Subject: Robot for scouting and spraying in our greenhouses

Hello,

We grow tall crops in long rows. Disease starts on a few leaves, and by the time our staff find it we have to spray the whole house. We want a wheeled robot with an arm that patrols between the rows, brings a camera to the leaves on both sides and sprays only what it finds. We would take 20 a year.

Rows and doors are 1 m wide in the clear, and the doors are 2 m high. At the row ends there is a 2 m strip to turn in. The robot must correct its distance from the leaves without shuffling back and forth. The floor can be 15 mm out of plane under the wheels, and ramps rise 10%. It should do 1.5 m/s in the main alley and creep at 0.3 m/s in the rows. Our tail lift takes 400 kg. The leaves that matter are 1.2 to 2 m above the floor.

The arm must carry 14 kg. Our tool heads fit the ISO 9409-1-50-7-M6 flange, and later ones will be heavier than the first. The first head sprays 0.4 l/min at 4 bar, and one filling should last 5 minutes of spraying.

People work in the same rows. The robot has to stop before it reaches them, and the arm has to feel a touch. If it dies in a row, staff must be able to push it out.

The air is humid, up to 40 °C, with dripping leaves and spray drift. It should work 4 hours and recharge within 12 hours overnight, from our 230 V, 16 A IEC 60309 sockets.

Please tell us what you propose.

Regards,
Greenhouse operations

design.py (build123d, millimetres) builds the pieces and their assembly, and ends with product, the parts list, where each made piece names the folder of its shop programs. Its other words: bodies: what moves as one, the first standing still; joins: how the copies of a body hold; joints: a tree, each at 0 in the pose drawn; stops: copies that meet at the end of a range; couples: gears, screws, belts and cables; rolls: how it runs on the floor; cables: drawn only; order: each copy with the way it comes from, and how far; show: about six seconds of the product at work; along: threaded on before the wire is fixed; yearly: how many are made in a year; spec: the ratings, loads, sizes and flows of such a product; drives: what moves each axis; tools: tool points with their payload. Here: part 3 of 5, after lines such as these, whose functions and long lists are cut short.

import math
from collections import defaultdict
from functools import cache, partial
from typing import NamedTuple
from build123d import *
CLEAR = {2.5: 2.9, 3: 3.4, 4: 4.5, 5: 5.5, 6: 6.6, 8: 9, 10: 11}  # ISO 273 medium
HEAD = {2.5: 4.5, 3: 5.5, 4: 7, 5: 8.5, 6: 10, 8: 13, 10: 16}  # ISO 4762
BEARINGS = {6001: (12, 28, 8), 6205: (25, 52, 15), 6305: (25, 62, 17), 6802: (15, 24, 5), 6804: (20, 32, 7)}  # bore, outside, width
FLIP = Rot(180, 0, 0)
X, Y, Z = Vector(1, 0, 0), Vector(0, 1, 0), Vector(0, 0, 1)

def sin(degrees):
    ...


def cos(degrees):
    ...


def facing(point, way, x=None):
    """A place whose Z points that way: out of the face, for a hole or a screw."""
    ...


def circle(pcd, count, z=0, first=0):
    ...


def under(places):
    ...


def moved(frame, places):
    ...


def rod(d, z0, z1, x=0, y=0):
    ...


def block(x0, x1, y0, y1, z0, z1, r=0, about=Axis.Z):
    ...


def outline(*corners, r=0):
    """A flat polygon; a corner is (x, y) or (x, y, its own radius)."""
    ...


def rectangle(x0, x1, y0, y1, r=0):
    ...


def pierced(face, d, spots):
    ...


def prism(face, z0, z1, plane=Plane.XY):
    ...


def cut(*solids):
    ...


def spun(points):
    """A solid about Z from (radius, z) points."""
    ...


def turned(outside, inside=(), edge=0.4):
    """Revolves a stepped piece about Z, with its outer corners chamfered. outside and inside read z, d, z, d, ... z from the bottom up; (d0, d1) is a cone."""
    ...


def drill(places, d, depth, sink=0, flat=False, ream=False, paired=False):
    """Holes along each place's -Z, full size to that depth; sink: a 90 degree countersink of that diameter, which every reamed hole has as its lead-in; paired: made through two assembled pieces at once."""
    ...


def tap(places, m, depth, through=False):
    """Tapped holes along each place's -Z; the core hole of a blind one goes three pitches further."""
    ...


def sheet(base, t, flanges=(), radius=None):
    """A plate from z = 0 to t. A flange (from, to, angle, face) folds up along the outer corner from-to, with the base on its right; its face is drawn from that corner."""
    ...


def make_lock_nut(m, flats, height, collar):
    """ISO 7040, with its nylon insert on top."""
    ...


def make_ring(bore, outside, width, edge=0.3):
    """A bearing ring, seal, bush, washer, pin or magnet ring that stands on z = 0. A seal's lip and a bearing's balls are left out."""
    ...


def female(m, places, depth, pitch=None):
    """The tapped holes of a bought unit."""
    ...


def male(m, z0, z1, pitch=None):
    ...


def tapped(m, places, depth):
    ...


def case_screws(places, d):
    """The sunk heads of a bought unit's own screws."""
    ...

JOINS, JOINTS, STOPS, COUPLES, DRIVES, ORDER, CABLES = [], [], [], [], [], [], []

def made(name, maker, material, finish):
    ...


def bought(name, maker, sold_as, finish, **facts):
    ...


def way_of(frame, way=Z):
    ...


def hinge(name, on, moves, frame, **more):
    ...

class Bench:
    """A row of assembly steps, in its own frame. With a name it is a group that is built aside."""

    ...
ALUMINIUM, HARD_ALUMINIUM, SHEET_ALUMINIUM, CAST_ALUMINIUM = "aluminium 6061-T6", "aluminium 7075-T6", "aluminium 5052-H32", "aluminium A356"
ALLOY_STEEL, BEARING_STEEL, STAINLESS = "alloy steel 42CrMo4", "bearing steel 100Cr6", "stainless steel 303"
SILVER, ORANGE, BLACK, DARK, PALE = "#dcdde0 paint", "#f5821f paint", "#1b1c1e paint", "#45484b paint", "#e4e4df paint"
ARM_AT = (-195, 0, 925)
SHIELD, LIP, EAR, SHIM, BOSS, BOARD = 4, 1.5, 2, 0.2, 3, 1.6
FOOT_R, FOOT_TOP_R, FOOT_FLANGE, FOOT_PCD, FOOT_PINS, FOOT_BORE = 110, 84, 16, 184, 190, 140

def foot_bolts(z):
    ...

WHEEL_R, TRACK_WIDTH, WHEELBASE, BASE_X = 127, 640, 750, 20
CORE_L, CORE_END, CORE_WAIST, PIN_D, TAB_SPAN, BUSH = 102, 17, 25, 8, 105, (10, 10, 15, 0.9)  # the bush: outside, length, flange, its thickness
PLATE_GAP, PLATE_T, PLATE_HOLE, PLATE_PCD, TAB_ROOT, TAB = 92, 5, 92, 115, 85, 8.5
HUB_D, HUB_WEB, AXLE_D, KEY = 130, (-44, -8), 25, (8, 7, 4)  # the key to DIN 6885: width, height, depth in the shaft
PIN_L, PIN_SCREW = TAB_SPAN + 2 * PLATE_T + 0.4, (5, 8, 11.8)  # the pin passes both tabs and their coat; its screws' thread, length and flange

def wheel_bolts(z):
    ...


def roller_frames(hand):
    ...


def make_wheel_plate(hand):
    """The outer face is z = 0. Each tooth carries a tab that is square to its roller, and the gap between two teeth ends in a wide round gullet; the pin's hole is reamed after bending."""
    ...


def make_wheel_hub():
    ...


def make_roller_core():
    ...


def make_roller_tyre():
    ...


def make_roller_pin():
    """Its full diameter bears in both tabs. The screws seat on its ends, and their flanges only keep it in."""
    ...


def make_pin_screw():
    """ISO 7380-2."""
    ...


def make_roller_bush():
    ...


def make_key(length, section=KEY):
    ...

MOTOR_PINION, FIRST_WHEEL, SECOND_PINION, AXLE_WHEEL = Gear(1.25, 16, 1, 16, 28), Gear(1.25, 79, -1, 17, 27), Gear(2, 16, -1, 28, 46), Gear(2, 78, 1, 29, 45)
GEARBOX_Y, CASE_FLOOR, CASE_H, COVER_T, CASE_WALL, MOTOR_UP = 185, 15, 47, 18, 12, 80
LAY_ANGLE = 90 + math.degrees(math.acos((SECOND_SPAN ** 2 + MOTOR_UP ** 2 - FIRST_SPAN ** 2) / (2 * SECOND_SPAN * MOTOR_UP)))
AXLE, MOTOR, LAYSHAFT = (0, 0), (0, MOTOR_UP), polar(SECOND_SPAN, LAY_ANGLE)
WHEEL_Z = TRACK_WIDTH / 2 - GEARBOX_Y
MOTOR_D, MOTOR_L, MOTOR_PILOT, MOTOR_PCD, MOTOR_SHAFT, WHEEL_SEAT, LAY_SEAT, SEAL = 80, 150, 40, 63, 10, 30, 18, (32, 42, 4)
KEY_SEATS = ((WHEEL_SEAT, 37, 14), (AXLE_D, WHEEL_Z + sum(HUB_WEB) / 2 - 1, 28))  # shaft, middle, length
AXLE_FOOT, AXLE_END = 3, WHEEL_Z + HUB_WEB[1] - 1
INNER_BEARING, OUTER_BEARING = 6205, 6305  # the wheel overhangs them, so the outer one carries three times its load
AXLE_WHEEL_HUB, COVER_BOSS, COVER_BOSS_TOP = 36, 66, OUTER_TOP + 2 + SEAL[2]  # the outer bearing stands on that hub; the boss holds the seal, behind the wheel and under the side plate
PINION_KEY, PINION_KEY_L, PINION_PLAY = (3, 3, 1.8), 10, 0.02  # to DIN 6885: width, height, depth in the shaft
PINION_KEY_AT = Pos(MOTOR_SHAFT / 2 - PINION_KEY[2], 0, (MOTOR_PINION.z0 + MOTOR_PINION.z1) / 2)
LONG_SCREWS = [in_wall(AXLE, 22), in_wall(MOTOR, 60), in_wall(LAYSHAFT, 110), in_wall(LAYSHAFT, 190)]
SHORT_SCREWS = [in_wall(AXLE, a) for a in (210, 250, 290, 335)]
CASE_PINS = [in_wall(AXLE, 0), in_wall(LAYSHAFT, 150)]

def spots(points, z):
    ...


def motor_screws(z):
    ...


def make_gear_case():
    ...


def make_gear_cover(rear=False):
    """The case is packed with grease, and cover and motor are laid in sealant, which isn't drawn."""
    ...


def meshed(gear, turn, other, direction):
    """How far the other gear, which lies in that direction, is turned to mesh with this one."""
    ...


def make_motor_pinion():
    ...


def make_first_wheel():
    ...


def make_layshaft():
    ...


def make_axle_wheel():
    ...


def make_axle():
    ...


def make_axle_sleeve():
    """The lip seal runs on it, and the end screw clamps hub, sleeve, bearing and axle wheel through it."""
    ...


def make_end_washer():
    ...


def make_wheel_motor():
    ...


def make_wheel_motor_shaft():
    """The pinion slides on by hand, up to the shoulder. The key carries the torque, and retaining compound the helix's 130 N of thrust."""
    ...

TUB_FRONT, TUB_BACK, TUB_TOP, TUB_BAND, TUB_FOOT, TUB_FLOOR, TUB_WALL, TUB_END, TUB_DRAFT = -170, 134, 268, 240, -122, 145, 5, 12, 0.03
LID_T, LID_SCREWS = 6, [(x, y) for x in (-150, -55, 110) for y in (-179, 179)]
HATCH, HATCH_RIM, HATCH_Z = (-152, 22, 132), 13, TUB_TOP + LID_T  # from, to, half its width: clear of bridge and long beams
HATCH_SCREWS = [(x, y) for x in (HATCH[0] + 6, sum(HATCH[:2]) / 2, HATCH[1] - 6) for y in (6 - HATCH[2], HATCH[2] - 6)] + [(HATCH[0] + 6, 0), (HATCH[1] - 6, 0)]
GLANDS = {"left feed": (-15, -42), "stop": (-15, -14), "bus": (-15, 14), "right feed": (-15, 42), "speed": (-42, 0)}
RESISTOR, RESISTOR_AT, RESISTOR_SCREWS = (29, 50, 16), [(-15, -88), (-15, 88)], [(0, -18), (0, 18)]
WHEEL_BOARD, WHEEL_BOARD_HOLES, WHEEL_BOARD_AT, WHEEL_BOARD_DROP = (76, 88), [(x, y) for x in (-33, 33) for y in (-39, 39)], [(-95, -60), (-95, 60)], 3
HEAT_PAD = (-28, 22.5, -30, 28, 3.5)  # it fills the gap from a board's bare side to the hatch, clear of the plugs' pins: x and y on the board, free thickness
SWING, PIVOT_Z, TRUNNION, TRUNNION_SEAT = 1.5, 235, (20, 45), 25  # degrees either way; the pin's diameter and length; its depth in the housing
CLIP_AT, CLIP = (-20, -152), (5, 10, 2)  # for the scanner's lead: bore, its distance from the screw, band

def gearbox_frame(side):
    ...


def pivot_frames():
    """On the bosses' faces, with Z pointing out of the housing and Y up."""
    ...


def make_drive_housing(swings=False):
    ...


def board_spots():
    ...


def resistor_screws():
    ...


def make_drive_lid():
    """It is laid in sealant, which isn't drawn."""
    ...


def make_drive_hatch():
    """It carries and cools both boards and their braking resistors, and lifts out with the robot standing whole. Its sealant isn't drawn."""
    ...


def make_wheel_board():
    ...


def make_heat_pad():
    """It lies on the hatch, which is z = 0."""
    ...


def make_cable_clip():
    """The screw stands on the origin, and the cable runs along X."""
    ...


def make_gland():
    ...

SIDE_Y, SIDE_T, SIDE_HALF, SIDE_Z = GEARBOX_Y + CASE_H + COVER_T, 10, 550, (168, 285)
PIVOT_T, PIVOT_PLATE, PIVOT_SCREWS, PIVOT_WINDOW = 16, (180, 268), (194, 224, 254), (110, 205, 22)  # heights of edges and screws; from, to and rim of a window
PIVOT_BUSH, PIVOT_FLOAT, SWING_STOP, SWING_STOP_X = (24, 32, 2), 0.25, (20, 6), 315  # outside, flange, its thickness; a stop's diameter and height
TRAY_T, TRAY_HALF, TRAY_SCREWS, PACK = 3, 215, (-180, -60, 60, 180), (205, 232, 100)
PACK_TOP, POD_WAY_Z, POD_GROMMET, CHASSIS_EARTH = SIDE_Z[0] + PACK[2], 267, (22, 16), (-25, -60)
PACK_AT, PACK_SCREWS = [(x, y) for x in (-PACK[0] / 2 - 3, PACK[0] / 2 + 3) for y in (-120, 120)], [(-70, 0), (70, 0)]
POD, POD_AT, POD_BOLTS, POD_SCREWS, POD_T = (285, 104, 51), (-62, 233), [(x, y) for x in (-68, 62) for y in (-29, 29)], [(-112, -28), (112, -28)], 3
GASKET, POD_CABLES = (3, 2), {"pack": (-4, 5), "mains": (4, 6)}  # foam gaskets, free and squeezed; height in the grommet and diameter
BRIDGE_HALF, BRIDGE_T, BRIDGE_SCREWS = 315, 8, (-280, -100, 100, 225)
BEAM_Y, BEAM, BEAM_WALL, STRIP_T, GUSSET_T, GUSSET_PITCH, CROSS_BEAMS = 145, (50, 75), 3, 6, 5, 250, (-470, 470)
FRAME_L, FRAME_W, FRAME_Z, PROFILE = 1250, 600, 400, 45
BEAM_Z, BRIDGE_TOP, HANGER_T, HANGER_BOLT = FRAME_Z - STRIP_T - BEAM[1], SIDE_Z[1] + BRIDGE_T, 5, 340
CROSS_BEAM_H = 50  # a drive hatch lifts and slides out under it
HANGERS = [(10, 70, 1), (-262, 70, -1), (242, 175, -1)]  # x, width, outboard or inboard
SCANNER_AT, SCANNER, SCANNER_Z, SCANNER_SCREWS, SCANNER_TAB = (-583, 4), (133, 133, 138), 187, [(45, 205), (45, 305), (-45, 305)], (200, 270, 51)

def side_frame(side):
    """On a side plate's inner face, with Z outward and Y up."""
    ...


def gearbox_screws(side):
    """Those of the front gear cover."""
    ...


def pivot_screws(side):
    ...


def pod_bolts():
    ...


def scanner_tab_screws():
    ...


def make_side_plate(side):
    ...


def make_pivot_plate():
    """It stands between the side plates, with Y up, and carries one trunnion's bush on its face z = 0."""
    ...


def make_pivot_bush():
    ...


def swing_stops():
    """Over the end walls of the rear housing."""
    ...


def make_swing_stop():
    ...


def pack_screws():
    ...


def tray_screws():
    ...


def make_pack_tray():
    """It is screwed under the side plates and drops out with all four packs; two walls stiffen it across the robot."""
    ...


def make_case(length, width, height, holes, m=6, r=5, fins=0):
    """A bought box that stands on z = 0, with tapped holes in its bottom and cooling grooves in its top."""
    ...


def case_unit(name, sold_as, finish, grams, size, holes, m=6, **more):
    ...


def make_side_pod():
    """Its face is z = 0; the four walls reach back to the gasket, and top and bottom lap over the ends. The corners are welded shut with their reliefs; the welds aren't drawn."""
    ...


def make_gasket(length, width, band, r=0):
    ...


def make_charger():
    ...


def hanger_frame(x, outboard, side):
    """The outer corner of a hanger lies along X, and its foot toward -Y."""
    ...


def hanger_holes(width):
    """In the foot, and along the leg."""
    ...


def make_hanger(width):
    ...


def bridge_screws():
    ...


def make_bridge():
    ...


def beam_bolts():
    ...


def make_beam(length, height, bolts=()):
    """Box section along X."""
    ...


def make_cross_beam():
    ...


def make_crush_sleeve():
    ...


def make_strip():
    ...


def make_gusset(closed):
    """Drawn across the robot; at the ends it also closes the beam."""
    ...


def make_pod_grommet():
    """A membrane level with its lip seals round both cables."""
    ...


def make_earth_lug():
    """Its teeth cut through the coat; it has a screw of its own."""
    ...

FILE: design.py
def make_scanner_bracket():
    """The scanner lies on z = 0; a tab is bent back to the side plate."""
    (low, high, hole), half, top = SCANNER_TAB, SCANNER[0] / 2, SCANNER_Z + SCANNER[2]
    face = outline((-half, 122, 4), (half, 122, 4), (half, top, 4), (-half, top, 4), (-half, high + 5), (7, high + 5), (7, high), (0, high), (0, low), (7, low), (7, low - 5), (-half, low - 5))
    tab = pierced(outline((0, 0), (high - low, 0), (high - low, hole + 13, 4), (0, hole + 13, 4)), CLEAR[6] + 0.4, [(15, hole), (high - low - 15, hole)])
    with BuildPart() as bracket:
        sheet(pierced(face, CLEAR[5], SCANNER_SCREWS), SCANNER_AT[1], [((0, low), (0, high), 45, tab)])
    return bracket.part


def make_scanner(part):
    """Drawn as its bracket is: the back on z = 0, Y up."""
    width, depth, height = SCANNER
    plan = Plane((0, SCANNER_Z, 0), X, Y)
    shape = outline((-width / 2, 0), (width / 2, 0), (width / 2, depth, width / 2 - 1), (-width / 2, depth, width / 2 - 1))
    with BuildPart() as scanner:
        if part == "window":
            add(plan.location * Pos(0, depth - width / 2, 69) * Solid.make_cone(46, 56, 30))
        elif part == "display":
            add(plan.location * (rod(width + 1, 24, 38, 0, depth - width / 2) & block(-14, 14, depth - 20, depth + 9, 0, 99)).cut(prism(shape, 0, 69)))
        else:
            add([prism(shape, 0, 69, plan), prism(shape, 99, height, plan), plan.location * block(-width / 2, width / 2, 0, 9, 69, 99)])
            tapped(5, spots(SCANNER_SCREWS, 0), 9)
    return scanner.part


for hand, name in ((1, "Right"), (-1, "Left")):
    made(f"{name} wheel plate", partial(make_wheel_plate, hand), "structural steel S355", BLACK)
GEAR_STEEL = "case-hardening steel 16MnCr5"
for name, maker, material, finish in (
        ("Wheel hub", make_wheel_hub, ALUMINIUM, BLACK), ("Roller core", make_roller_core, ALUMINIUM, "aluminium"), ("Roller tyre", make_roller_tyre, "TPU", "#cfc8b4 rubber"), ("Roller pin", make_roller_pin, STAINLESS, "stainless steel"),
        ("Gear case", make_gear_case, ALUMINIUM, "aluminium"), ("Gear cover", make_gear_cover, ALUMINIUM, "aluminium"), ("Motor pinion", make_motor_pinion, GEAR_STEEL, "steel"), ("First wheel", make_first_wheel, GEAR_STEEL, "steel"),
        ("Layshaft", make_layshaft, GEAR_STEEL, "steel"), ("Axle wheel", make_axle_wheel, GEAR_STEEL, "steel"), ("Axle", make_axle, ALLOY_STEEL, "steel"), ("Axle sleeve", make_axle_sleeve, STAINLESS, "stainless steel"),
        ("End washer", make_end_washer, ALLOY_STEEL, "blackened steel"), ("Drive housing", make_drive_housing, CAST_ALUMINIUM, "#8b8781 paint"), ("Drive lid", make_drive_lid, SHEET_ALUMINIUM, "aluminium"),
        ("Drive hatch", make_drive_hatch, SHEET_ALUMINIUM, "aluminium"), ("Wheel driver board", make_wheel_board, "FR4", "green"), ("Pack tray", make_pack_tray, SHEET_ALUMINIUM, BLACK), ("Side pod", make_side_pod, SHEET_ALUMINIUM, "#2b2a2a paint"),
        ("Bridge", make_bridge, ALUMINIUM, BLACK), ("Narrow hanger", partial(make_hanger, 70), "mild steel S235", DARK), ("Wide hanger", partial(make_hanger, 175), "mild steel S235", DARK),
        ("Long beam", partial(make_beam, FRAME_L - 2 * GUSSET_T, BEAM[1], beam_bolts()), ALUMINIUM, DARK), ("Cross beam", make_cross_beam, ALUMINIUM, DARK), ("Shelf strip", make_strip, SHEET_ALUMINIUM, DARK),
        ("Crush sleeve", make_crush_sleeve, ALUMINIUM, DARK), ("Side plate", partial(make_side_plate, -1), ALUMINIUM, BLACK), ("Right side plate", partial(make_side_plate, 1), ALUMINIUM, BLACK),
        ("Rear drive housing", partial(make_drive_housing, True), CAST_ALUMINIUM, "#8b8781 paint"), ("Rear gear cover", partial(make_gear_cover, True), ALUMINIUM, "aluminium"), ("Pivot plate", make_pivot_plate, ALUMINIUM, BLACK),
        ("Gusset", partial(make_gusset, False), SHEET_ALUMINIUM, DARK), ("End gusset", partial(make_gusset, True), SHEET_ALUMINIUM, DARK), ("Scanner bracket", make_scanner_bracket, "mild steel S235", BLACK)):
    made(name, maker, material, finish)
WHEEL_MOTOR = "brushless servo motor 72 V 700 W 3600 rpm, 1.9 Nm 12 A, peak 5 Nm 30 A, keyed shaft, encoder with a second, safety-rated output, and 2.5 Nm 24 V 12 W brake"
bought("Wheel motor", make_wheel_motor, WHEEL_MOTOR, BLACK, grams=2800, threads=female(5, circle(MOTOR_PCD, 4, 0, 45), 13))
bought("Wheel motor shaft", make_wheel_motor_shaft, WHEEL_MOTOR, "steel", material="steel C45")
bought("Roller pin screw", make_pin_screw, f"flanged button head screw M{PIN_SCREW[0]} x {PIN_SCREW[1]} with a locking patch", "stainless steel", material="stainless steel 304", threads=male(PIN_SCREW[0], 0, -PIN_SCREW[1]))
bought("Pinion key", partial(make_key, PINION_KEY_L, PINION_KEY), f"parallel key DIN 6885 A 3x3x{PINION_KEY_L}", "steel", material="steel C45")
bought("Roller bush", make_roller_bush, "flanged plain bearing 8x10x10, oiled bronze", "bronze", material="sintered bronze", grams=3)
bought("Trunnion", partial(make_ring, 0, *TRUNNION, 1), f"hardened stainless dowel pin {TRUNNION[0]}x{TRUNNION[1]}", "stainless steel", material="stainless steel 420")
bought("Pivot bush", make_pivot_bush, f"flanged plain bearing {TRUNNION[0]}x{PIVOT_BUSH[0]}x{PIVOT_T + PIVOT_BUSH[2]}, oiled bronze", "bronze", material="sintered bronze")
bought("Swing stop", make_swing_stop, f"rest button {SWING_STOP[0]} x {SWING_STOP[1]} with an M6 stud", "stainless steel", material="stainless steel 304", threads=male(6, 0, -BRIDGE_T))
bought("Axle seal", partial(make_ring, *SEAL), "rotary shaft seal NBR 32x42x4", "black rubber", material="rubber NBR", grams=4)
for _, _, length in KEY_SEATS:
    bought(f"Key {length}", partial(make_key, length), f"parallel key DIN 6885 A 8x7x{length}", "steel", material="steel C45", grams=length // 2.5)
bought("Cable gland", make_gland, "GLAND M16", "black plastic")
case_unit("Traction pack", "LiFePO4 battery pack 73 V 380 Wh with protection board, thermistor and fuse", BLACK, 5100, PACK, PACK_SCREWS, r=12)
case_unit("Braking resistor", "aluminium-clad braking resistor 10 ohm 50 W, 1200 J a pulse", "aluminium", 35, RESISTOR, RESISTOR_SCREWS, 4, r=2)
bought("Wheel board spacer", partial(make_ring, 3.2, 6, WHEEL_BOARD_DROP), f"spacer sleeve 3.2x6x{WHEEL_BOARD_DROP}", "brass", material="brass C360")
bought("Thermal pad", make_heat_pad, f"self-adhesive thermal pad, soft insulating gap filler 6 W/mK, {HEAT_PAD[4]} thick", "grey rubber", material="silicone", grams=32)
bought("Pack charger", make_charger, "potted LiFePO4 charger 230 V to 84 V 2 A, IP67, with moulded-on leads, fused and earthed", "aluminium", grams=1100, threads=female(5, under(spots(POD_SCREWS, 0)), 10))
bought("Pod spacer", partial(make_ring, 8.4, 13, POD[2] - POD_T), f"spacer sleeve 8.4x13x{POD[2] - POD_T}", "aluminium", material=ALUMINIUM, grams=10)
bought("Nut M10", partial(make_lock_nut, 10, 16, 8.4, 3), "ISO7040 M10", "stainless steel")
bought("Cable clip", make_cable_clip, "nylon P-clip, cord grip for 5 mm cable", "black plastic", material="PA6")
bought("Earth lug", make_earth_lug, "toothed earth ring terminal M6 for 2.5 mm2", "tin", material="copper")
bought("Pod grommet", make_pod_grommet, f"sealing grommet {POD_GROMMET[0]} with cord grip for cables of 5 and 6 mm, IP67", "black rubber", material="rubber EPDM")
bought("Pod gasket", partial(make_gasket, *POD[:2], POD_T), "self-adhesive EPDM foam gasket 3 x 3", "black rubber", material="foam")
SAFETY_SCANNER = "safety laser scanner 24 V 5 W, 270 degrees, 16 switched field sets, Ethernet"
bought("Scanner", partial(make_scanner, "body"), SAFETY_SCANNER, "#333336 plastic", grams=1200, threads=female(5, spots(SCANNER_SCREWS, 0), 9))
bought("Scanner window", partial(make_scanner, "window"), SAFETY_SCANNER, "#08080c plastic", grams=90)
bought("Scanner display", partial(make_scanner, "display"), SAFETY_SCANNER, "#7a1c18 plastic", material="PC")
WHEELS = {"front left": (-1, -1), "front right": (-1, 1), "rear left": (1, -1), "rear right": (1, 1)}  # which end and which side
TYRES, UNIT_BODIES = defaultdict(list), {-1: "frame", 1: "rear axle"}


def build_wheel(name, frame, hand):
    body, plate = f"{name} wheel", f"{'Right' if hand > 0 else 'Left'} wheel plate"
    wheel = Bench(frame, body, body)
    wheel.fit("Wheel hub")
    for face in (Location(), FLIP):
        wheel.fit(plate, face * Pos(0, 0, PLATE_GAP / 2 + PLATE_T) * FLIP, Vector(way_of(face)), 20)
        wheel.screws(6, 16, moved(face, wheel_bolts(PLATE_GAP / 2 + PLATE_T)), "ISO7380")
    for k, at in enumerate(roller_frames(hand)):
        turning = f"{name} roller {k + 1}"
        roller = Bench(frame * at, turning, turning)
        core = roller.fit("Roller core")
        TYRES[name].append(roller.fit("Roller tyre", travel=CORE_L + 2, join=(core, "overmould")))
        for end in (Location(), FLIP):
            roller.fit("Roller bush", end * Pos(0, 0, CORE_L / 2), Vector(way_of(end)), 12, join=(core, "press"))
        wheel.take(roller, Vector(way_of(at, X)), 50)
        wheel.fit("Roller pin", at, Vector(way_of(at)), PIN_L + 2)
        for end in (at, at * FLIP):
            wheel.fit("Roller pin screw", end * Pos(0, 0, PIN_L / 2), Vector(way_of(end)), PIN_SCREW[1] + 2)
        hinge(turning, body, turning, frame * at)
    return wheel


def build_gearbox(name, frame, on):
    wheel, lay, rotor = f"{name} wheel", f"{name} layshaft", f"{name} motor"
    lay_turn = meshed(AXLE_WHEEL, 0, SECOND_PINION, LAY_ANGLE)
    lay_at = Pos(LAYSHAFT) * Rot(0, 0, lay_turn)
    motor_at = Pos(MOTOR) * Rot(0, 0, meshed(FIRST_WHEEL, lay_turn, MOTOR_PINION, math.degrees(math.atan2(MOTOR[1] - LAYSHAFT[1], -LAYSHAFT[0]))))
    motor = Bench(frame, on, rotor)
    stator, shaft = motor.unit([("Wheel motor", Pos(MOTOR), None), ("Wheel motor shaft", motor_at, rotor)])
    motor.fit("Pinion key", motor_at * PINION_KEY_AT, Vector(way_of(motor_at, X)), 10, rotor)
    pinion = motor.fit("Motor pinion", motor_at, body=rotor, join=(shaft, "glue"))
    cluster = Bench(frame, lay, lay)
    layshaft = cluster.fit("Layshaft", lay_at)
    first = cluster.fit("First wheel", lay_at, -Z, 30, join=(layshaft, "press"))
    output = Bench(frame, wheel, f"{name} axle")
    axle = output.fit("Axle")
    keys = [(f"Key {length}", Pos(d / 2 - KEY[2], 0, z), X, 15) for d, z, length in KEY_SEATS]
    output.fit(*keys[0])
    second = output.fit("Axle wheel", travel=110, join=(axle, "press"))
    for group, numbers, foot, centre, held in ((output, (INNER_BEARING, OUTER_BEARING), AXLE_FOOT, AXLE, axle), (cluster, (6001, 6001), CASE_FLOOR - BEARINGS[6001][2], LAYSHAFT, layshaft)):
        for number, z, way in zip(numbers, (foot, CASE_H), (-Z, Z)):  # each shaft stands on the anvil and takes both its bearings by their inner rings
            group.bearing(number, Pos(*centre, z), way, None, held, group.body, on)
    lid = Bench(frame, on, f"{name} gear cover")
    cover = lid.fit("Rear gear cover" if on == UNIT_BODIES[1] else "Gear cover")
    box = Bench(frame, on, f"{name} gearbox")
    case = box.fit("Gear case")
    lid.fit("Axle seal", Pos(0, 0, COVER_BOSS_TOP - SEAL[2]), join=(cover, "press"))
    box.dowels(5, 18, spots(CASE_PINS, CASE_H - 9), case)
    box.take(motor, -Z, 40)
    box.screws(5, 20, motor_screws(CASE_FLOOR - 5.5))
    for group, gear, centre in ((cluster, FIRST_WHEEL, LAYSHAFT), (output, AXLE_WHEEL, AXLE)):  # helical wheels are screwed into mesh
        box.take(group, Z, 60)
        box.steps[-1].update(lead=gear.lead, at=list((frame * Pos(centre)).position))
    box.take(lid, Z, 90)
    box.screws(6, 25, spots(SHORT_SCREWS, CASE_H + COVER_T - 6.5))
    box.fit("Axle sleeve", travel=80, body=wheel)
    box.fit(*keys[1], wheel)
    for body, centre in ((wheel, AXLE), (lay, LAYSHAFT), (rotor, MOTOR)):
        hinge(body, on, body, frame * Pos(centre))
    COUPLES.extend([{"follows": lay, "drive": wheel, "ratio": -AXLE_WHEEL.teeth / SECOND_PINION.teeth, "between": [layshaft, second]},
                    {"follows": rotor, "drive": lay, "ratio": -FIRST_WHEEL.teeth / MOTOR_PINION.teeth, "between": [pinion, first]}])
    DRIVES.append({"joint": wheel, "by": [stator, shaft], "rated": 42, "peak": 110, "speed": 900, "brake": True})
    return box


def unit_frame(end):
    return Pos(BASE_X + end * WHEELBASE / 2, 0, 0) * Rot(0, 0, 180 * (end > 0))


def wheel_frame(name):
    end, side = WHEELS[name]
    return unit_frame(end) * gearbox_frame(-end * side)

def build_base():
    robot = Bench()
    for end, title in ((-1, "front"), (1, "rear")):
        unit = Bench(unit_frame(end), UNIT_BODIES[end])
        housing = unit.fit("Drive housing" if end < 0 else "Rear drive housing")
        for at in pivot_frames() * (end > 0):
            unit.fit("Trunnion", at * Pos(0, 0, -TRUNNION_SEAT), Vector(way_of(at)), 30, join=(housing, "press"))
        for name in (f"{title} left", f"{title} right"):
            outside = Bench(wheel_frame(name), unit.body)
            outside.take(build_gearbox(name, outside.frame, unit.body), Z, MOTOR_L + 10)
            outside.screws(6, 70, spots(LONG_SCREWS, CASE_H + COVER_T - 6.5))
        lid = unit.fit("Drive lid", Pos(0, 0, TUB_TOP))
        unit.screws(5, 16, spots(LID_SCREWS, HATCH_Z))
        unit.fit("Cable clip", Pos(*CLIP_AT, HATCH_Z), travel=20)
        unit.screws(4, 8, spots([CLIP_AT], HATCH_Z + CLIP[2]), "ISO7380")
        hatch = Bench(unit.frame * Pos(0, 0, HATCH_Z), unit.body, f"{title} hatch")
        sink = hatch.fit("Drive hatch")
        hatch.fit("Cable gland", spots(GLANDS.values(), LID_T))
        hatch.fit("Braking resistor", under(spots(RESISTOR_AT, 0)), -Z, 20)
        hatch.screws(4, 12, spots(resistor_screws(), LID_T), "ISO7380")
        hatch.fit("Wheel board spacer", under(spots(board_spots(), 0)), -Z, 20)
        hatch.fit("Thermal pad", under(spots(WHEEL_BOARD_AT, 0)), -Z, 20, join=(sink, "glue"))
        hatch.fit("Wheel driver board", under(spots(WHEEL_BOARD_AT, -WHEEL_BOARD_DROP)), -Z, 20)
        hatch.screws(3, 10, under(spots(board_spots(), -WHEEL_BOARD_DROP - BOARD)))
        unit.take(hatch)
        unit.screws(4, 12, spots(HATCH_SCREWS, HATCH_Z + LID_T), "ISO7380")
    for k, at in enumerate(pivot_frames()):
        bearer = Bench(unit_frame(1) * at * Pos(0, 0, PIVOT_BUSH[2] + PIVOT_FLOAT), name=f"pivot {k + 1}")
        bearer.fit("Pivot bush", way=-Z, travel=25, join=(bearer.fit("Pivot plate", Pos(0, -PIVOT_Z)), "press"))
        Bench(bearer.frame).take(bearer, Z, 30)
    hinge("swing", "frame", UNIT_BODIES[1], facing((BASE_X + WHEELBASE / 2, 0, PIVOT_Z), X), range=[-SWING, SWING], holds_by="load")
    sides = [Bench(side_frame(side)) for side in (-1, 1)]
    for way, side in zip((-1, 1), sides):
        plate = side.fit("Side plate" if way < 0 else "Right side plate", travel=120)
        side.screws(8, 25, spots(gearbox_screws(way), SIDE_T), "ISO7380")
        side.screws(8, 25, spots(pivot_screws(way), SIDE_T - 0.24), "ISO10642")
        side.fit("Pod grommet", Pos(POD_AT[0], POD_WAY_Z) * FLIP, -Z, 15, join=(plate, "press"))
        side.fit("Pod gasket", Pos(*POD_AT, SIDE_T), travel=10, join=(plate, "glue"))
    bay = Bench(Pos(BASE_X, 0, SIDE_Z[0] - TRAY_T), name="pack tray")
    bay.fit("Pack tray")
    bay.fit("Traction pack", spots(PACK_AT, TRAY_T))
    bay.screws(6, 12, under(spots(pack_screws(), 0)), "ISO7380")
    robot.take(bay, -Z, 110)
    robot.screws(5, 12, moved(bay.frame, under(spots(tray_screws(), 0))))
    for k, side in enumerate(sides):
        pod = Bench(side.frame * Pos(*POD_AT, SIDE_T + POD[2]) * FLIP, name=f"pod {k + 1}")
        pod.fit("Side pod")
        pod.fit("Pack charger", Pos(0, 0, POD_T), travel=100)
        pod.screws(5, 10, under(spots(POD_SCREWS, 0)), "ISO7380")
        pod.fit("Pod spacer", spots(POD_BOLTS, POD_T), travel=100)
        side.take(pod, Z, 30)
        side.screws(8, 60, spots(pod_bolts(), SIDE_T + POD[2]))
        corner = Bench(side.frame * Pos(SCANNER_AT[0], 0, SIDE_T + SCANNER_AT[1]) * Rot(0, 135, 0), name=f"scanner {k + 1}")
        corner.fit("Scanner bracket")
        corner.unit([(piece, Location(), None) for piece in ("Scanner", "Scanner window", "Scanner display")], -Z)
        corner.screws(5, 12, spots(SCANNER_SCREWS, SCANNER_AT[1]), "ISO7380")
        side.take(corner, Z, 80)
        side.screws(6, 12, spots(scanner_tab_screws(), SIDE_T + SCANNER_AT[1]), "ISO7380")
    for name, (end, side) in WHEELS.items():
        hub = Bench(wheel_frame(name) * Pos(0, 0, WHEEL_Z), f"{name} wheel")
        hub.take(build_wheel(name, hub.frame, end * side), Z, 80)
        hub.fit("End washer", Pos(0, 0, HUB_WEB[1]), travel=70)
        hub.screws(10, 25, [Pos(0, 0, HUB_WEB[1] + 6)])
    bridge = Bench(Pos(0, 0, SIDE_Z[1]), name="bridge")
    bridge.fit("Bridge")
    stops = bridge.fit("Swing stop", under(spots(swing_stops(), 0)), -Z, 12)
    STOPS.extend({"joint": "swing", "at": side * SWING, "between": [lid, stop]} for side, stop in zip((-1, 1), stops))
    robot.take(bridge)
    robot.screws(5, 20, spots(bridge_screws(), BRIDGE_TOP))
    robot.fit("Earth lug", Pos(*CHASSIS_EARTH, BRIDGE_TOP) * Rot(0, 0, 90), travel=20)
    robot.screws(6, 8, spots([CHASSIS_EARTH], BRIDGE_TOP + 1), "ISO7380")
    for x, width, out in HANGERS:
        places = [hanger_frame(x, out, side) for side in (-1, 1)]
        robot.fit("Narrow hanger" if width < 100 else "Wide hanger", places)
        robot.screws(6, 12, [at * Pos(*p, HANGER_T) for at in places for p in hanger_holes(width)[0]])
    weldment, middle = Bench(name="subframe"), BEAM_Z + BEAM[1] / 2  # TIG welded
    beams = weldment.fit("Long beam", [Pos(0, side * (BEAM_Y + BEAM[0] / 2), middle) for side in (-1, 1)])
    for side, beam in zip((-1, 1), beams):
        weldment.fit("Crush sleeve", [facing((x, side * BEAM_Y, HANGER_BOLT), side * Y) for x, _ in beam_bolts()], side * Y, join=(beam, "weld"))
    JOINS.extend([cross, beam, "weld"] for cross in weldment.fit("Cross beam", [Pos(x, 0, BEAM_Z + BEAM[1] - CROSS_BEAM_H / 2) * Rot(0, 0, 90) for x in CROSS_BEAMS], travel=90) for beam in beams)
    for turn, beam in zip((Rot(0, 0, 180), Location()), beams):
        strip = weldment.fit("Shelf strip", turn * Pos(0, 0, FRAME_Z - STRIP_T), join=(beam, "weld"))
        across = lambda xs: [turn * Plane.YZ.offset(x - GUSSET_T / 2).location for x in xs]
        plates = weldment.fit("Gusset", across([k * GUSSET_PITCH / 2 for k in (-3, -1, 1, 3)]), -Z, 90, join=(beam, "weld"))
        plates += weldment.fit("End gusset", across([k * (FRAME_L - GUSSET_T) / 2 for k in (-1, 1)]), -Z, 90, join=(beam, "weld"))
        JOINS.extend([plate, strip, "weld"] for plate in plates)
    robot.take(weldment)
    for side in (-1, 1):
        faces = [(x, BEAM_Y + BEAM[0] + HANGER_T * (out > 0), BEAM_Y - HANGER_T * (out < 0)) for x, out in beam_bolts()]
        robot.screws(10, 70, [facing((x, side * outer, HANGER_BOLT), side * Y) for x, outer, _ in faces], "ISO7380")
        robot.fit("Nut M10", [facing((x, side * inner, HANGER_BOLT), -side * Y) for x, _, inner in faces], -side * Y, 15)


# ---------------------------------------------------------------- the frame of slotted profile, and the deck
SLOT, SLOT_LIP, SLOT_ROOM, SLOT_DEPTH, PORT = 10, 4, 22, 15, 6.8  # 45 x 45 profile with 10 mm slots and a port for M8
POST_L, DECK_T, ARM_PLATE, ARM_PLATE_T, ARM_PLATE_PITCH = 445, 15, 230, 20, 190
RAIL_Z = FRAME_Z + POST_L
DECK_Z = RAIL_Z + PROFILE + DECK_T
POST_X, POST_Y, HALF = (FRAME_L - PROFILE) / 2, (FRAME_W - PROFILE) / 2, PROFILE / 2
FRONT_RAIL, REAR_RAILS, SHELF_T = 524.5, (452.5, 607.5), 3  # heights of the bay rails' middles
POST_JOINTS = {"Front post": [(FRONT_RAIL, 1)], "Middle post": [(FRONT_RAIL, -1), *((z, 1) for z in REAR_RAILS)], "Rear post": [(z, -1) for z in REAR_RAILS]}  # height, and the side that the rail is on
BAY_L, CROSS_L = POST_X - PROFILE, FRAME_W - 2 * PROFILE
CROSS_RAILS = (ARM_AT[0] - ARM_PLATE_PITCH / 2, ARM_AT[0] + ARM_PLATE_PITCH / 2, 310)
DECK_SCREWS = [(x, y * POST_Y) for x in (-520, 70, 520) for y in (-1, 1)] + [(x * POST_X, 150) for x in (-1, 1)]
DECK_POCKET, DECK_POCKETS = 9, [(-10, 280, -245, -15), (-10, 280, 15, 245), (345, 570, 15, 245)]  # they lighten its underside between the rails, away from the arm: depth; x and y
ARM_PLATE_SCREWS = [(x * ARM_PLATE_PITCH / 2, y * ARM_PLATE_PITCH / 2) for x in (-1, 1) for y in (-1, 1)]
GROMMET, GROMMET_DAM = (34, 28), 8  # hole and bore; how far a deck grommet stands above the wet
DECK_GROMMETS = {  # places, and the x, y and diameter of each cable that it seals round
    "Arm lead grommet": ([(-50, -150)], [(-7.5, 1, 11), (6, -6.5, 8), (5, 7, 5)]), "Tool lead grommet": ([(-350, -150)], [(0, 0, 6), (8, 0, 4.5), (-8, 0, 4)]), "Grommet": ([(-400, 210), (545, -75)], [(0, 0, 6)])}
DECK_WAYS = [at for places, _ in DECK_GROMMETS.values() for at in places]
TANK_AT, FILLER, FILLER_GRIP, FILLER_CAP = (490, -160), (66, 56), 1.5, (64, 20)  # the deck's hole and the tank's neck; the grommet's undersize; the cap's diameter and height
LIDAR_X, LIDAR, LIDAR_Z, LIDAR_PIVOT, LIDAR_BLOCK, LIDAR_PLATE_T = -570, (103, 72), 978, 945, (50, 84, 48), 4
LIDAR_PLATE_SCREWS, LIDAR_BLOCK_SCREWS = [(x, y) for x in (10, 40) for y in (-72, 72)], [(0, -22), (0, 22)]
LIDAR_BOX_AT, LIDAR_BOX_SCREWS, ANTENNA_AT = (-400, 150), [(-35, 0), (35, 0)], (568, -228)


def profile_section():
    slot = [(HALF, SLOT / 2), (HALF - SLOT_LIP, SLOT / 2), (HALF - SLOT_LIP, SLOT_ROOM / 2), (HALF - 9.5, SLOT_ROOM / 2), (HALF - SLOT_DEPTH, 5.5)]
    side = [*((x, -y) for x, y in slot), *slot[::-1], (HALF, HALF - 2), (HALF - 0.6, HALF - 0.6), (HALF - 2, HALF)]
    turned_by = lambda points, a: [(round(x * cos(a) - y * sin(a), 3), round(x * sin(a) + y * cos(a), 3)) for x, y in points]
    hollow = [(13, 13), (HALF - 2.2, 13), (HALF - 2.2, HALF - 2.2), (13, HALF - 2.2)]
    return [p for a in (0, 90, 180, 270) for p in turned_by(side, a)], [turned_by(hollow, a) for a in (0, 90, 180, 270)]


def make_profile(length, joints=(), tapped_ends=True):
    """Along Z. Each joint is (z, the face that a screw goes in at): its head sinks to the floor of that slot."""
    outside, hollows = profile_section()
    with BuildPart() as profile:
        extrude(pierced(outline(*outside).cut(*(outline(*h) for h in hollows)).face(), PORT, [(0, 0)]), length, Z)
        if joints:
            places = [facing(way * HALF + Z * z, way) for z, way in joints]
            drill(places, 14.5, SLOT_DEPTH, flat=True)
            drill(places, CLEAR[8], PROFILE - SLOT_DEPTH + 1)
        if tapped_ends:
            tap([Pos(0, 0, length), FLIP], 8, 24)
    return profile.part


def make_post(name):
    return make_profile(POST_L, [(z - FRAME_Z, -side * X) for z, side in POST_JOINTS[name]])


def make_top_rail(side):
    """Its Z is the robot's x, and its Y is up."""
    return make_profile(FRAME_L, [(FRAME_L / 2 + k * POST_X, Y) for k in (-1, 0, 1)] + [(FRAME_L / 2 + x, side * X) for x in CROSS_RAILS], False)


def make_slot_nut(m):
    """z = 0 is the profile's face, and the slot runs along X."""
    with BuildPart() as nut:
        add([block(-10, 10, -9.5, 9.5, -SLOT_LIP - 5, -SLOT_LIP), block(-10, 10, 0.2 - SLOT / 2, SLOT / 2 - 0.2, -SLOT_LIP, -1)])
        cut(rod(m, -10, 0))
    return nut.part


def make_corner_bracket():
    """The corner lies along X; the legs run along Y and Z."""
    with BuildPart() as bracket:
        add(prism(outline((0, 0), (42, 0), (42, 5), (5, 42), (0, 42)), -20, 20, Plane.YZ))
        cut(block(-16, 16, 5, 50, 5, 50), rod(CLEAR[8], 0, 5, 0, 27), Rot(-90, 0, 0) * rod(CLEAR[8], 0, 5, 0, -27))
    return bracket.part


def make_end_cap():
    with BuildPart() as cap:
        add([block(-HALF, HALF, -HALF, HALF, 0, 3, 2), rod(PORT + 0.04, -9, 0)])
    return cap.part


def arm_plate_screws(z):
    return moved(Pos(*ARM_AT[:2]), spots(ARM_PLATE_SCREWS, z))


def deck_pockets():
    return [rectangle(*span, 15) for span in DECK_POCKETS]


def make_deck():
    plain = [tuple(at.position)[:2] for at in arm_plate_screws(0)] + [ANTENNA_AT]
    with BuildPart() as deck:
        sheet(pierced(pierced(rectangle(-FRAME_L / 2, FRAME_L / 2, -FRAME_W / 2, FRAME_W / 2, 14), GROMMET[0], DECK_WAYS), FILLER[0], [TANK_AT]), DECK_T)
        cut(*(prism(pocket, 0, DECK_POCKET) for pocket in deck_pockets()))
        drill(spots(plain, DECK_T), CLEAR[8], DECK_T + 1)
        drill(spots(DECK_SCREWS, DECK_T), CLEAR[8], DECK_T + 1, sink=18.4)
        tap(moved(Pos(LIDAR_X, 0), spots(LIDAR_PLATE_SCREWS, DECK_T)) + moved(Pos(LIDAR_BOX_AT), spots(LIDAR_BOX_SCREWS, DECK_T)), 6, DECK_T, through=True)
    return deck.part


def make_deck_grommet(cables):
    """It is slit to let the plugs by."""
    with BuildPart() as grommet:
        turned((-DECK_T, GROMMET[0] + 0.04, 0, GROMMET[0] + 8, 2.5, (GROMMET[0] + 8, GROMMET[0] - 4), GROMMET_DAM), (-DECK_T, GROMMET[1], 2, 0, GROMMET_DAM), 0.7)
        cut(*(rod(d, 0, GROMMET_DAM, x, y) for x, y, d in cables))
    return grommet.part


def make_arm_plate():
    with BuildPart() as plate:
        sheet(rectangle(-ARM_PLATE / 2, ARM_PLATE / 2, -ARM_PLATE / 2, ARM_PLATE / 2, 15), ARM_PLATE_T)
        drill(spots(ARM_PLATE_SCREWS, ARM_PLATE_T), HEAD[8] + 2, 10, flat=True)
        drill(spots(ARM_PLATE_SCREWS, ARM_PLATE_T), CLEAR[8], ARM_PLATE_T + 1)
        tap(foot_bolts(ARM_PLATE_T), 10, ARM_PLATE_T, through=True)
        drill(circle(FOOT_PINS, 2, ARM_PLATE_T), 6, 9, ream=True)
    return plate.part


# ---------------------------------------------------------------- equipment in the bays
RACK_X, RACK_W, RACK_HOLES, UNIT, PANEL_T = -580, 482.6, 465.1, 44.45, 3  # 19-inch rack to IEC 60297
BATTERY_Z, BREAKER_Z, EAR_PITCH = 404 + 1.5 * UNIT, 544 + 2 * UNIT, {3: 57.15, 4: 101.6}  # the panels' middles
STRIP_SCREWS, STRIP_HOLES, STOP_SCREWS, STOP_BOX, STOP_GLAND = (425, 485, 575), (445, 465), (660, 704), (77, 62, 80), (32, -12.5, 17)  # the gland's x, y and length
PANEL_WAY, CLINCH_HOLE = (-190, -58), 8.7  # for the battery leads; of the rack's nuts
FRAME_EARTH, EARTH_PLATE = [(-135, -POST_Y), (-105, -POST_Y)], (56, 26, 3)  # under the top rail: one lug for the inlet's lead, one for the chassis's
BATTERY_LAMP, BATTERY_PORTS, BATTERY_TERMINAL, BATTERY_SWITCH = (127, -42), (107, 89, 73), 39, (-123, 15)  # the ports and the signal terminal stand in a row with the lamp
BATTERY_SOCKETS, BREAKER_AT, BREAKER_SCREWS = (-155, -115), (105, 0), [(-111, 0), (111, 0)]
SHELVES = {"Controller shelf": (-535, -30, FRONT_RAIL, (-445, -305, -165)), "Lower shelf": (30, 572, REAR_RAILS[0], (110, 490)), "Upper shelf": (30, 572, REAR_RAILS[1], (110, 490))}  # from, to, rail, screws
CONTROLLER, INVERTER, INVERTER_AT = (440, 500, 175), (290, 144, 107), (-65, 147)
INVERTER_SCREWS = [(x, y) for x in (-110, 110) for y in (-80, 80)]
CONTACTORS_X = (165, 240)  # for the front and the rear drive unit
GEAR = {  # shelf, places, size, tapped holes, screw
    "Arm controller": ("Controller shelf", [(-305, 15)], CONTROLLER, [(x, y) for x in (-180, 180) for y in (-190, 190)], 6),
    "Computer": ("Lower shelf", [(200, -160)], (280, 190, 95), [(x, y) for x in (-110, 110) for y in (-70, 70)], 4),
    "Safety controller": ("Lower shelf", [(90, 190)], (80, 100, 95), [(0, -35), (0, 35)], 4),
    "Contactor": ("Lower shelf", [(x, 190) for x in CONTACTORS_X], (55, 90, 85), [(0, -30), (0, 30)], 4),
    "Precharge relay": ("Lower shelf", [(x, 248) for x in CONTACTORS_X], (55, 22, 70), [(-18, 0), (18, 0)], 4),
    "Mains interlock": ("Lower shelf", [(290, 190)], (22, 90, 70), [(0, -30), (0, 30)], 4),
    "Converter": ("Lower shelf", [(160, 40), (420, 40)], (215, 115, 50), [(-75, 0), (75, 0)], 4),
    "Localisation unit": ("Upper shelf", [(300, -190)], (120, 110, 22), [(-40, 0), (40, 0)], 4),
    "Battery charger": ("Lower shelf", [(470, 185)], (170, 100, 50), [(-55, 0), (55, 0)], 4),
    "Spray valve": ("Lower shelf", [(440, -70)], (40, 30, 60), [(-12, -8), (12, 8)], 4),
    "Pressure regulator": ("Lower shelf", [(512, -70)], (34, 30, 70), [(-10, -8), (10, 8)], 4),
    "Pump": ("Lower shelf", [(470, -200)], (150, 70, 62), [(-50, 0), (50, 0)], 4),
    "Shunt regulator": ("Upper shelf", [(70, 180)], (70, 150, 60), [(0, -60), (0, 60)], 4),
    "Arm contactor": ("Upper shelf", [(160, 140)], (55, 90, 85), [(0, -30), (0, 30)], 4),
    "Mains breaker": ("Upper shelf", [(162, 245)], (70, 80, 110), [(-22, 0), (22, 0)], 4),
    "Brake release": ("Upper shelf", [(240, 240)], (70, 80, 80), [(-22, 0), (22, 0)], 4),
    "Tank": ("Upper shelf", [TANK_AT], (135, 180, 185), [(x, y) for x in (-40, 40) for y in (-55, 55)], 6)}
TANK_OUTLET, TANK_RETURN, PUMP_PORTS, PORT_REACH, VALVE_PORT_Z, BYPASS_Z = (-8, 50), (8, 50), ((36, 40), (62, 40)), 46, 15, 38  # from the middle of each unit; the pump's in and out, as x and z
BREAKER_WINDOW, BREAKER_GLANDS = (40, 50, 55), (-16, 16)  # width, height and middle; x of the glands in the housing's top
TANK_WAY, TANK_NECK = (TANK_AT[0], TANK_AT[1] + TANK_OUTLET[1]), DECK_Z + 8 - (REAR_RAILS[1] + HALF + SHELF_T)  # the cap begins so far above the tank's bottom
WET_GEAR, SPLASH_BOX, SPLASH_WALL, SPLASH_SILL, DRAIN = ("Spray valve", "Pressure regulator", "Pump"), (372, 562, -250, -42, 100), 3, 15, (-100, 14)  # x, y and height of the box round them; the drain's y and reach
SHELF_WAYS = {"Controller shelf": [(-58, -150), (-58, 150)], "Lower shelf": [(60, -41), (330, 190)], "Upper shelf": [(520, 95), (200, -100), (225, 125), TANK_WAY]}
SWITCH_AT, SWITCH_BOX, SWITCH_WALL, SWITCH_LID = (-320, -242, 754), (318, 150, 56), 3, 14
SWITCH_LID_SCREWS, SWITCH_BACK_SCREWS, SWITCH_BRACKET_SCREWS = [(x, y) for x in (-140, 140) for y in (-58, 58)], [(x, y) for x in (-100, 100) for y in (-20, 45)], (-90, 90)
SWITCH_WAY, ENTRY = facing((SWITCH_BOX[0] / 2, 0, 29), X, Y), (86, 36)  # the cable entry and its cut-out
ENTRY_HOLES = {"controller": (-32, -8, 9), "inverter": (-16, -8, 9), "to breaker": (0, -8, 7), "left pod": (16, -8, 6), "right pod": (32, -8, 6),  # up, outward, cable
               "reset": (-32, 8, 4), "from breaker": (0, 8, 7), "earth": (16, 8, 4), "charger": (32, 8, 6)}
SWITCH_BOSS, SWITCH_LID_EDGE, SWITCH_REBATE = 6, 2, 3.5  # from a lid screw to its boss's faces; the lid's rounded edge; the width of the gasket's step
INLET_AT, SELECTOR_AT, RESET_AT, LEGEND_T = (-50, -3), (46, -3), (130, -12), 1.5
DEVICE_HOLES = {INLET_AT: 50.5, SELECTOR_AT: 22.4, RESET_AT: 22.4}
ROUTER_X, ROUTER, ROUTER_PITCH = 85, (84, 30, 90), 60


def rack_screws(middle, units):
    return [(side * RACK_HOLES / 2, middle + way * EAR_PITCH[units] / 2) for side in (-1, 1) for way in (-1, 1)]


def rack_nuts():
    return [p for p in rack_screws(BATTERY_Z, 3) + rack_screws(BREAKER_Z, 4) if p[0] > 0]


def make_rack_strip():
    """Drawn across the robot; the notch clears the bay rail."""
    inner, rail, low, high = 223, FRAME_W / 2 - PROFILE - 1, FRONT_RAIL - HALF - 1, FRONT_RAIL + HALF + 1
    face = outline((inner, FRAME_Z + 2), (FRAME_W / 2, FRAME_Z + 2), (FRAME_W / 2, low), (rail, low), (rail, high), (FRAME_W / 2, high), (FRAME_W / 2, 722), (inner, 722), r=2)
    with BuildPart() as strip:
        sheet(pierced(face, CLEAR[6], [(POST_Y, z) for z in STRIP_SCREWS + STRIP_HOLES + STOP_SCREWS]), PANEL_T)
        drill(spots(rack_nuts(), PANEL_T), CLINCH_HOLE, PANEL_T + 1)
    return strip.part


def make_clinch_nut():
    with BuildPart() as nut:
        turned((-0.9, CLINCH_HOLE, 0, 11, 4), (-0.9, 6, 4), 0)
    return nut.part


def make_rack_battery():
    """The panel's face is z = 0, Y is up and X is the robot's y."""
    half = 1.5 * UNIT - 0.4
    with BuildPart() as battery:
        add([prism(pierced(rectangle(-RACK_W / 2, RACK_W / 2, -half, half, 2), 7, rack_screws(0, 3)), 0, PANEL_T), block(-221, 221, 2 - half, half - 2, PANEL_T, 398)])
        add([block(y - 12, y + 12, FRAME_Z - BATTERY_Z, 3 - half, 10, 390) for y in (-190, 190)])
        add([block(y - 4, y + 4, -45, 45, -30, 0, 3, Axis.X).cut(block(y - 5, y + 5, -37, 37, -22, 1)) for y in (-208, 208)])
        add([block(-175, -95, -50, -5, -1, 0), *(block(y - 15, y + 15, -45, -10, -16, 0, 3) for y in BATTERY_SOCKETS)])
        cut(block(-81, -79, -half, half, 0, 1), *(Pos(y, BATTERY_LAMP[1]) * block(-6.5, 6.5, -6, 6, 0, 12) for y in BATTERY_PORTS))
        add([rod(6, -2, 0, *BATTERY_LAMP), Pos(BATTERY_TERMINAL, BATTERY_LAMP[1]) * block(-10, 10, -10, 4, -9, 0, 1)])
        add([Pos(BATTERY_SWITCH) * part for part in (block(-12, 12, -14, 14, -2, 0, 2), block(-7, 7, -2, 8, -10, -2, 2, Axis.X))])
        case_screws(under(spots([(-58, 23), (-58, 35)], 0)), 5)
    return battery.part


def make_breaker_panel():
    half, web = 2 * UNIT - 0.4, 220
    face = outline((-RACK_W / 2, -half, 2), (-web - 3, -half), (-web - 3, 9 - half), (-web, 9 - half), (-web, -half), (web, -half), (web, 9 - half), (web + 3, 9 - half), (web + 3, -half), (RACK_W / 2, -half, 2),
                   (RACK_W / 2, half, 2), (web + 3, half), (web + 3, half - 9), (web, half - 9), (web, half), (-web, half), (-web, half - 9), (-web - 3, half - 9), (-web - 3, half), (-RACK_W / 2, half, 2))
    face = pierced(pierced(face.cut(Pos(BREAKER_AT) * rectangle(-105, 105, -34, 34, 2)).face(), 7, rack_screws(0, 4)), CLEAR[4], [(BREAKER_AT[0] + x, y) for x, y in BREAKER_SCREWS])
    with BuildPart() as panel:
        sheet(pierced(face, GROMMET[0], [PANEL_WAY]), PANEL_T, [((-s * web, s * half), (s * web, s * half), 90, outline((0, 0), (2 * web, 0), (2 * web, 35, 4), (0, 35, 4))) for s in (-1, 1)])
    return panel.part


def make_breakers():
    """A row of modules that stands out through the panel's window."""
    with BuildPart() as row:
        add([block(-117, 117, -45, 45, PANEL_T, 11), block(-104, 104, -33, 33, -8, 50, 2), block(-100, 100, -22, 22, -20, 0)])
        cut(*(block(x - 0.6, x + 0.6, -23, 23, -20, -17) for x in range(-82, 100, 18)))
        tapped(4, under(spots(BREAKER_SCREWS, PANEL_T)), 8)
    return row.part


def make_breaker_toggle():
    with BuildPart() as toggle:
        add(block(-15, 15, -14, 0, -32, -20, 3, Axis.X))
    return toggle.part


def shelf_screws(name):
    return [(x, side * POST_Y) for x in SHELVES[name][3] for side in (-1, 1)]


def gear_screws(name):
    _, places, _, holes, _ = GEAR[name]
    return [(x + u, y + v) for x, y in places for u, v in holes]


def make_shelf(name):
    face = pierced(pierced(rectangle(*SHELVES[name][:2], -FRAME_W / 2, FRAME_W / 2, 4), CLEAR[6], shelf_screws(name)), GROMMET[0], SHELF_WAYS[name])
    for unit, (on, _, _, _, m) in GEAR.items():
        face = pierced(face, CLEAR[m], gear_screws(unit)) if on == name else face
    with BuildPart() as plate:
        sheet(face, SHELF_T)
    return plate.part


def inverter_screws(z):
    return moved(Pos(INVERTER_AT), spots(INVERTER_SCREWS, z))


def make_controller():
    length, width, height = CONTROLLER
    case = make_case(*CONTROLLER, GEAR["Arm controller"][3], r=2)
    with BuildPart() as controller:
        add(case)
        add([block(x, x + wide, -width / 2 - 14, -width / 2, 30, 95, 2, Axis.Y) for x, wide in ((-130, 34), (-70, 22), (-25, 22), (30, 40), (115, 24), (160, 24))])
        cut(*(block(-200, -150, -width / 2, 3 - width / 2, z, z + 4) for z in range(30, 120, 10)))
        tapped(5, inverter_screws(height), 10)
    return controller.part


def make_inverter():
    length, width, height = INVERTER
    with BuildPart() as inverter:
        add([block(-length / 2, length / 2, -width / 2, width / 2, 0, height, 8, Axis.X), block(-125, 125, -88, 88, 0, 3)])
        cut(*(block(-length / 2, 3 - length / 2, y0, y1, z, z + 5) for z in range(30, 96, 11) for y0, y1 in ((-58, -4), (4, 58))), *(rod(CLEAR[5], 0, 3, *p) for p in INVERTER_SCREWS))
        cut(*(facing((0, side * width / 2, z), side * Y, X) * block(12 - length / 2, length / 2 - 12, -1.5, 1.5, -1.5, 0) for side in (-1, 1) for z in range(23, height - 10, 21)))
        case_screws([facing((end * length / 2, 0, z), end * X) for end in (-1, 1) for z in (7, height - 7)], 6)
    return inverter.part


def make_computer():
    """Its front looks toward -Y, with a drive bay, a grille and the power button."""
    size, holes, m = GEAR["Computer"][2:]
    case, front = make_case(*size, holes, m, fins=22), facing((0, -size[1] / 2, 0), -Y, X)
    with BuildPart() as computer:
        add([case, front * rod(12, 0, 2, -89, 57)])
        cut(front * block(-59, 20, 38, 71, -3, 0, 2), *(front * block(x, x + 5, 5, 21, -4, 0) for x in range(-47, 54, 9)))
    return computer.part


def make_tank():
    """It is filled from above the deck, drains through the shelf and is stirred by the return flow. It breathes through its cap, which is drawn in one with it."""
    length, width, height = GEAR["Tank"][2]
    top = TANK_NECK + FILLER_CAP[1]
    with BuildPart() as tank:
        Box(length, width, height, align=(Align.CENTER, Align.CENTER, Align.MIN))
        fillet(tank.edges(), 18)
        add([rod(FILLER[1], height - 1, TANK_NECK), rod(FILLER_CAP[0], TANK_NECK, top), rod(12, -22, 1, *TANK_OUTLET), rod(10, -22, 1, *TANK_RETURN)])
        cut(block(4 - length / 2, length / 2 - 4, 4 - width / 2, width / 2 - 4, 18, height - 18, 14), rod(FILLER[1] - 6, height - 19, top - 4))
        cut(rod(8, -22, 19, *TANK_OUTLET), rod(6, -22, 19, *TANK_RETURN), rod(2, top - 5, top))
        tapped(6, under(spots(GEAR["Tank"][3], 0)), 12)
    return tank.part


def make_splash_box():
    (x0, x1, y0, y1, top), t = SPLASH_BOX, SPLASH_WALL
    drain, valve_y = facing((x1 - t, DRAIN[0], t + 4), X), GEAR["Spray valve"][1][0][1]
    with BuildPart() as box:
        add([block(x0, x1, y0, y1, 0, top, 6), drain * rod(12, 1, t + DRAIN[1])])
        cut(block(x0 + t, x1 - t, y0 + t, y1 - t, t, top - t, 3), block(x0 + 10, x1 - 10, y0 - 1, y0 + 5, t + SPLASH_SILL, top - t))
        cut(drain * rod(8, -1, t + DRAIN[1]), rod(40, top - t, top, *TANK_WAY), *(rod(CLEAR[4], 0, t, *p) for unit in WET_GEAR for p in gear_screws(unit)))
        cut(*(facing((x0, valve_y + y, z), X) * rod(d, -1, t + 1) for y, z, d in ((0, 30, 6.4), (-25, 80, 5.4))))
    return box.part


def make_earth_plate():
    """It bridges the profile's slot under the lugs; its teeth cut through the anodising."""
    (length, width, t), half = EARTH_PLATE, (FRAME_EARTH[1][0] - FRAME_EARTH[0][0]) / 2
    with BuildPart() as plate:
        extrude(pierced(rectangle(-length / 2, length / 2, -width / 2, width / 2, 3), CLEAR[6], [(-half, 0), (half, 0)]), t, Z)
    return plate.part


def make_pump():
    length, width, height = GEAR["Pump"][2]
    with BuildPart() as pump:
        add([block(-60, 60, -width / 2, width / 2, 0, 9, 4), Pos(0, 0, height - 27) * Rot(0, 90, 0) * rod(54, -length / 2, 30), block(25, length / 2, -30, 30, 5, height + 3, 6, Axis.X)])
        add([facing((x, 29, z), Y) * make_ring(8, 12, PORT_REACH - 29) for x, z in PUMP_PORTS])
        tapped(4, under(spots(GEAR["Pump"][3], 0)), 8)
    return pump.part


def make_spray_valve():
    """The liquid runs along X, under the coil."""
    length, width, height = GEAR["Spray valve"][2]
    with BuildPart() as valve:
        add([block(-length / 2, length / 2, -width / 2, width / 2, 0, 26, 2), rod(28, 26, height)])
        add([facing((way * (length / 2 - 1), 0, VALVE_PORT_Z), way * X) * make_ring(6, 11, 13) for way in (-1, 1)])
        tapped(4, under(spots(GEAR["Spray valve"][3], 0)), 8)
    return valve.part


def make_pressure_regulator():
    """The pump feeds its lower port on -Y and the valve draws from -X; what the nozzle doesn't take leaves by the upper port."""
    length, width, height = GEAR["Pressure regulator"][2]
    ports = [((0, 1 - width / 2, z), -Y) for z in (VALVE_PORT_Z, BYPASS_Z)] + [((1 - length / 2, 0, VALVE_PORT_Z), -X)]
    with BuildPart() as regulator:
        add([block(-length / 2, length / 2, -width / 2, width / 2, 0, BYPASS_Z + 10, 2), rod(24, BYPASS_Z + 10, height)])
        add([facing(*port) * make_ring(6, 11, 13) for port in ports])
        tapped(4, under(spots(GEAR["Pressure regulator"][3], 0)), 8)
    return regulator.part


def make_mains_breaker(flap):
    """Its toggle and test button look out of the robot's side, behind a clear flap; every live part stays shut in."""
    size, holes, m = GEAR["Mains breaker"][2:]
    width, height, middle = BREAKER_WINDOW
    case, front = make_case(*size, holes, m), facing((0, size[1] / 2, middle), Y, -X)
    window = lambda more, z0, z1: front * block(-width / 2 - more, width / 2 + more, -height / 2 - more, height / 2 + more, z0, z1, 2 + more)
    with BuildPart() as breaker:
        if flap:
            add([window(7, 0, 13).cut(window(4, 0, 11)), front * block(-8, 8, -height / 2 - 13, -height / 2 - 6, 9, 12)])
        else:
            add([case, window(-1, 0, 2), front * block(-15, 1, -4, 6, 2, 9, 2, Axis.X), front * rod(7, 2, 5, 10, 12), *(rod(15, size[2], size[2] + 16, x) for x in BREAKER_GLANDS)])
    return breaker.part


def make_brake_release():
    """Its key switch looks out of the robot's side."""
    size, holes, m = GEAR["Brake release"][2:]
    case, front = make_case(*size, holes, m), facing((0, size[1] / 2, size[2] / 2), Y, -X)
    with BuildPart() as release:
        add([case, front * spun([(0, 0), (15, 0), (15, 4), (11, 12), (0, 12)])])
        cut(front * block(-1, 1, -5, 5, 6, 12))
    return release.part


def switch_rooms():
    """A long pocket with a bay on each side leaves a boss in each corner of box and lid."""
    x, y = SWITCH_BOX[0] / 2 - SWITCH_WALL, SWITCH_BOX[1] / 2 - SWITCH_WALL
    u, v = (size - SWITCH_BOSS for size in SWITCH_LID_SCREWS[-1])
    return [rectangle(-x, x, -v, v, 7), rectangle(-u, u, v - 14, y, 7), rectangle(-u, u, -y, 14 - v, 7)]


def switch_outline(inset=0):
    x, y = SWITCH_BOX[0] / 2 - inset, SWITCH_BOX[1] / 2 - inset
    return rectangle(-x, x, -y, y, 8 - inset)


def make_switch_box():
    """Its back is z = 0, and Y is up."""
    depth = SWITCH_BOX[2]
    with BuildPart() as box:
        extrude(switch_outline(), depth, Z)
        for room in switch_rooms():
            cut(prism(room, SWITCH_WALL, depth))
        cut(SWITCH_WAY * entry_plug(0, 1))
        drill(spots(SWITCH_LID_SCREWS, depth), 5, 9)
        drill(under(spots(SWITCH_BACK_SCREWS, 0)), CLEAR[5], SWITCH_WALL + 1)
    return box.part


def entry_window(more=0):
    return rectangle(-ENTRY[0] / 2 - more, ENTRY[0] / 2 + more, -ENTRY[1] / 2 - more, ENTRY[1] / 2 + more, 4.5 + more)


def entry_plug(more, top):
    return prism(entry_window(more), -SWITCH_WALL - 1, top)


def make_cable_entry():
    """Its membranes seal and grip each cable."""
    with BuildPart() as entry:
        add([entry_plug(0.02, 0), block(-ENTRY[0] / 2 - 3, ENTRY[0] / 2 + 3, -ENTRY[1] / 2 - 3, ENTRY[1] / 2 + 3, 0, 5, 6)])
        cut(*(rod(d, -5, 5, u, v) for u, v, d in ENTRY_HOLES.values()))
    return entry.part


def make_switch_lid():
    """Its face is z = 0. The corner bosses stand proud of the rim, and set the gasket's squeeze."""
    with BuildPart() as lid:
        extrude(switch_outline(), SWITCH_LID - GASKET[1], -Z)
        fillet(lid.edges().group_by(Axis.Z)[-1], SWITCH_LID_EDGE)
        add(prism(switch_outline(SWITCH_REBATE), -SWITCH_LID, GASKET[1] - SWITCH_LID))
        for room in switch_rooms():
            cut(prism(room, -SWITCH_LID, -SWITCH_WALL))
        cut(*(rod(d, -SWITCH_WALL, 0, *at) for at, d in DEVICE_HOLES.items()))
        drill(spots(SWITCH_LID_SCREWS, 0), 8.5, 8, flat=True)
        drill(spots(SWITCH_LID_SCREWS, 0), CLEAR[4], SWITCH_LID + 1)
    return lid.part


def make_insert():
    with BuildPart() as insert:
        turned((-8, 5, 0), (-8, 4, 0), 0)
    return insert.part


def make_inlet():
    """IEC 60309 mains inlet with its hinged flap shut."""
    with BuildPart() as inlet:
        add([rod(50, -14, 0), rod(44, -40, -14), block(-42, 42, -44, 44, 0, 5, 6), rod(58, 5, 24, 0, -6), rod(68, 24, 32, 0, -6), block(-17, 17, 15, 48, 5, 30, 4, Axis.X)])
        case_screws(spots([(x, y) for x in (-33, 33) for y in (-35, 35)], 5), 7)
    return inlet.part


def make_legend_plate():
    """The button's bezel clamps it to the lid; its lettering is left off."""
    with BuildPart() as plate:
        extrude(pierced(rectangle(-15, 15, -15, 37, 3), 22.4, [(0, 0)]), LEGEND_T, Z)
        cut(block(-13, 13, 17, 35, LEGEND_T - 0.5, LEGEND_T, 1))
    return plate.part


def make_selector(knob):
    with BuildPart() as switch:
        if knob:
            add([rod(44, 7, 14), Rot(0, 0, 20) * block(-26, 30, -6, 6, 14, 30, 5)])
        else:
            add([rod(22, -13, 0), rod(20, -42, -13), block(-32, 32, -32, 32, 0, 7, 3)])
    return switch.part
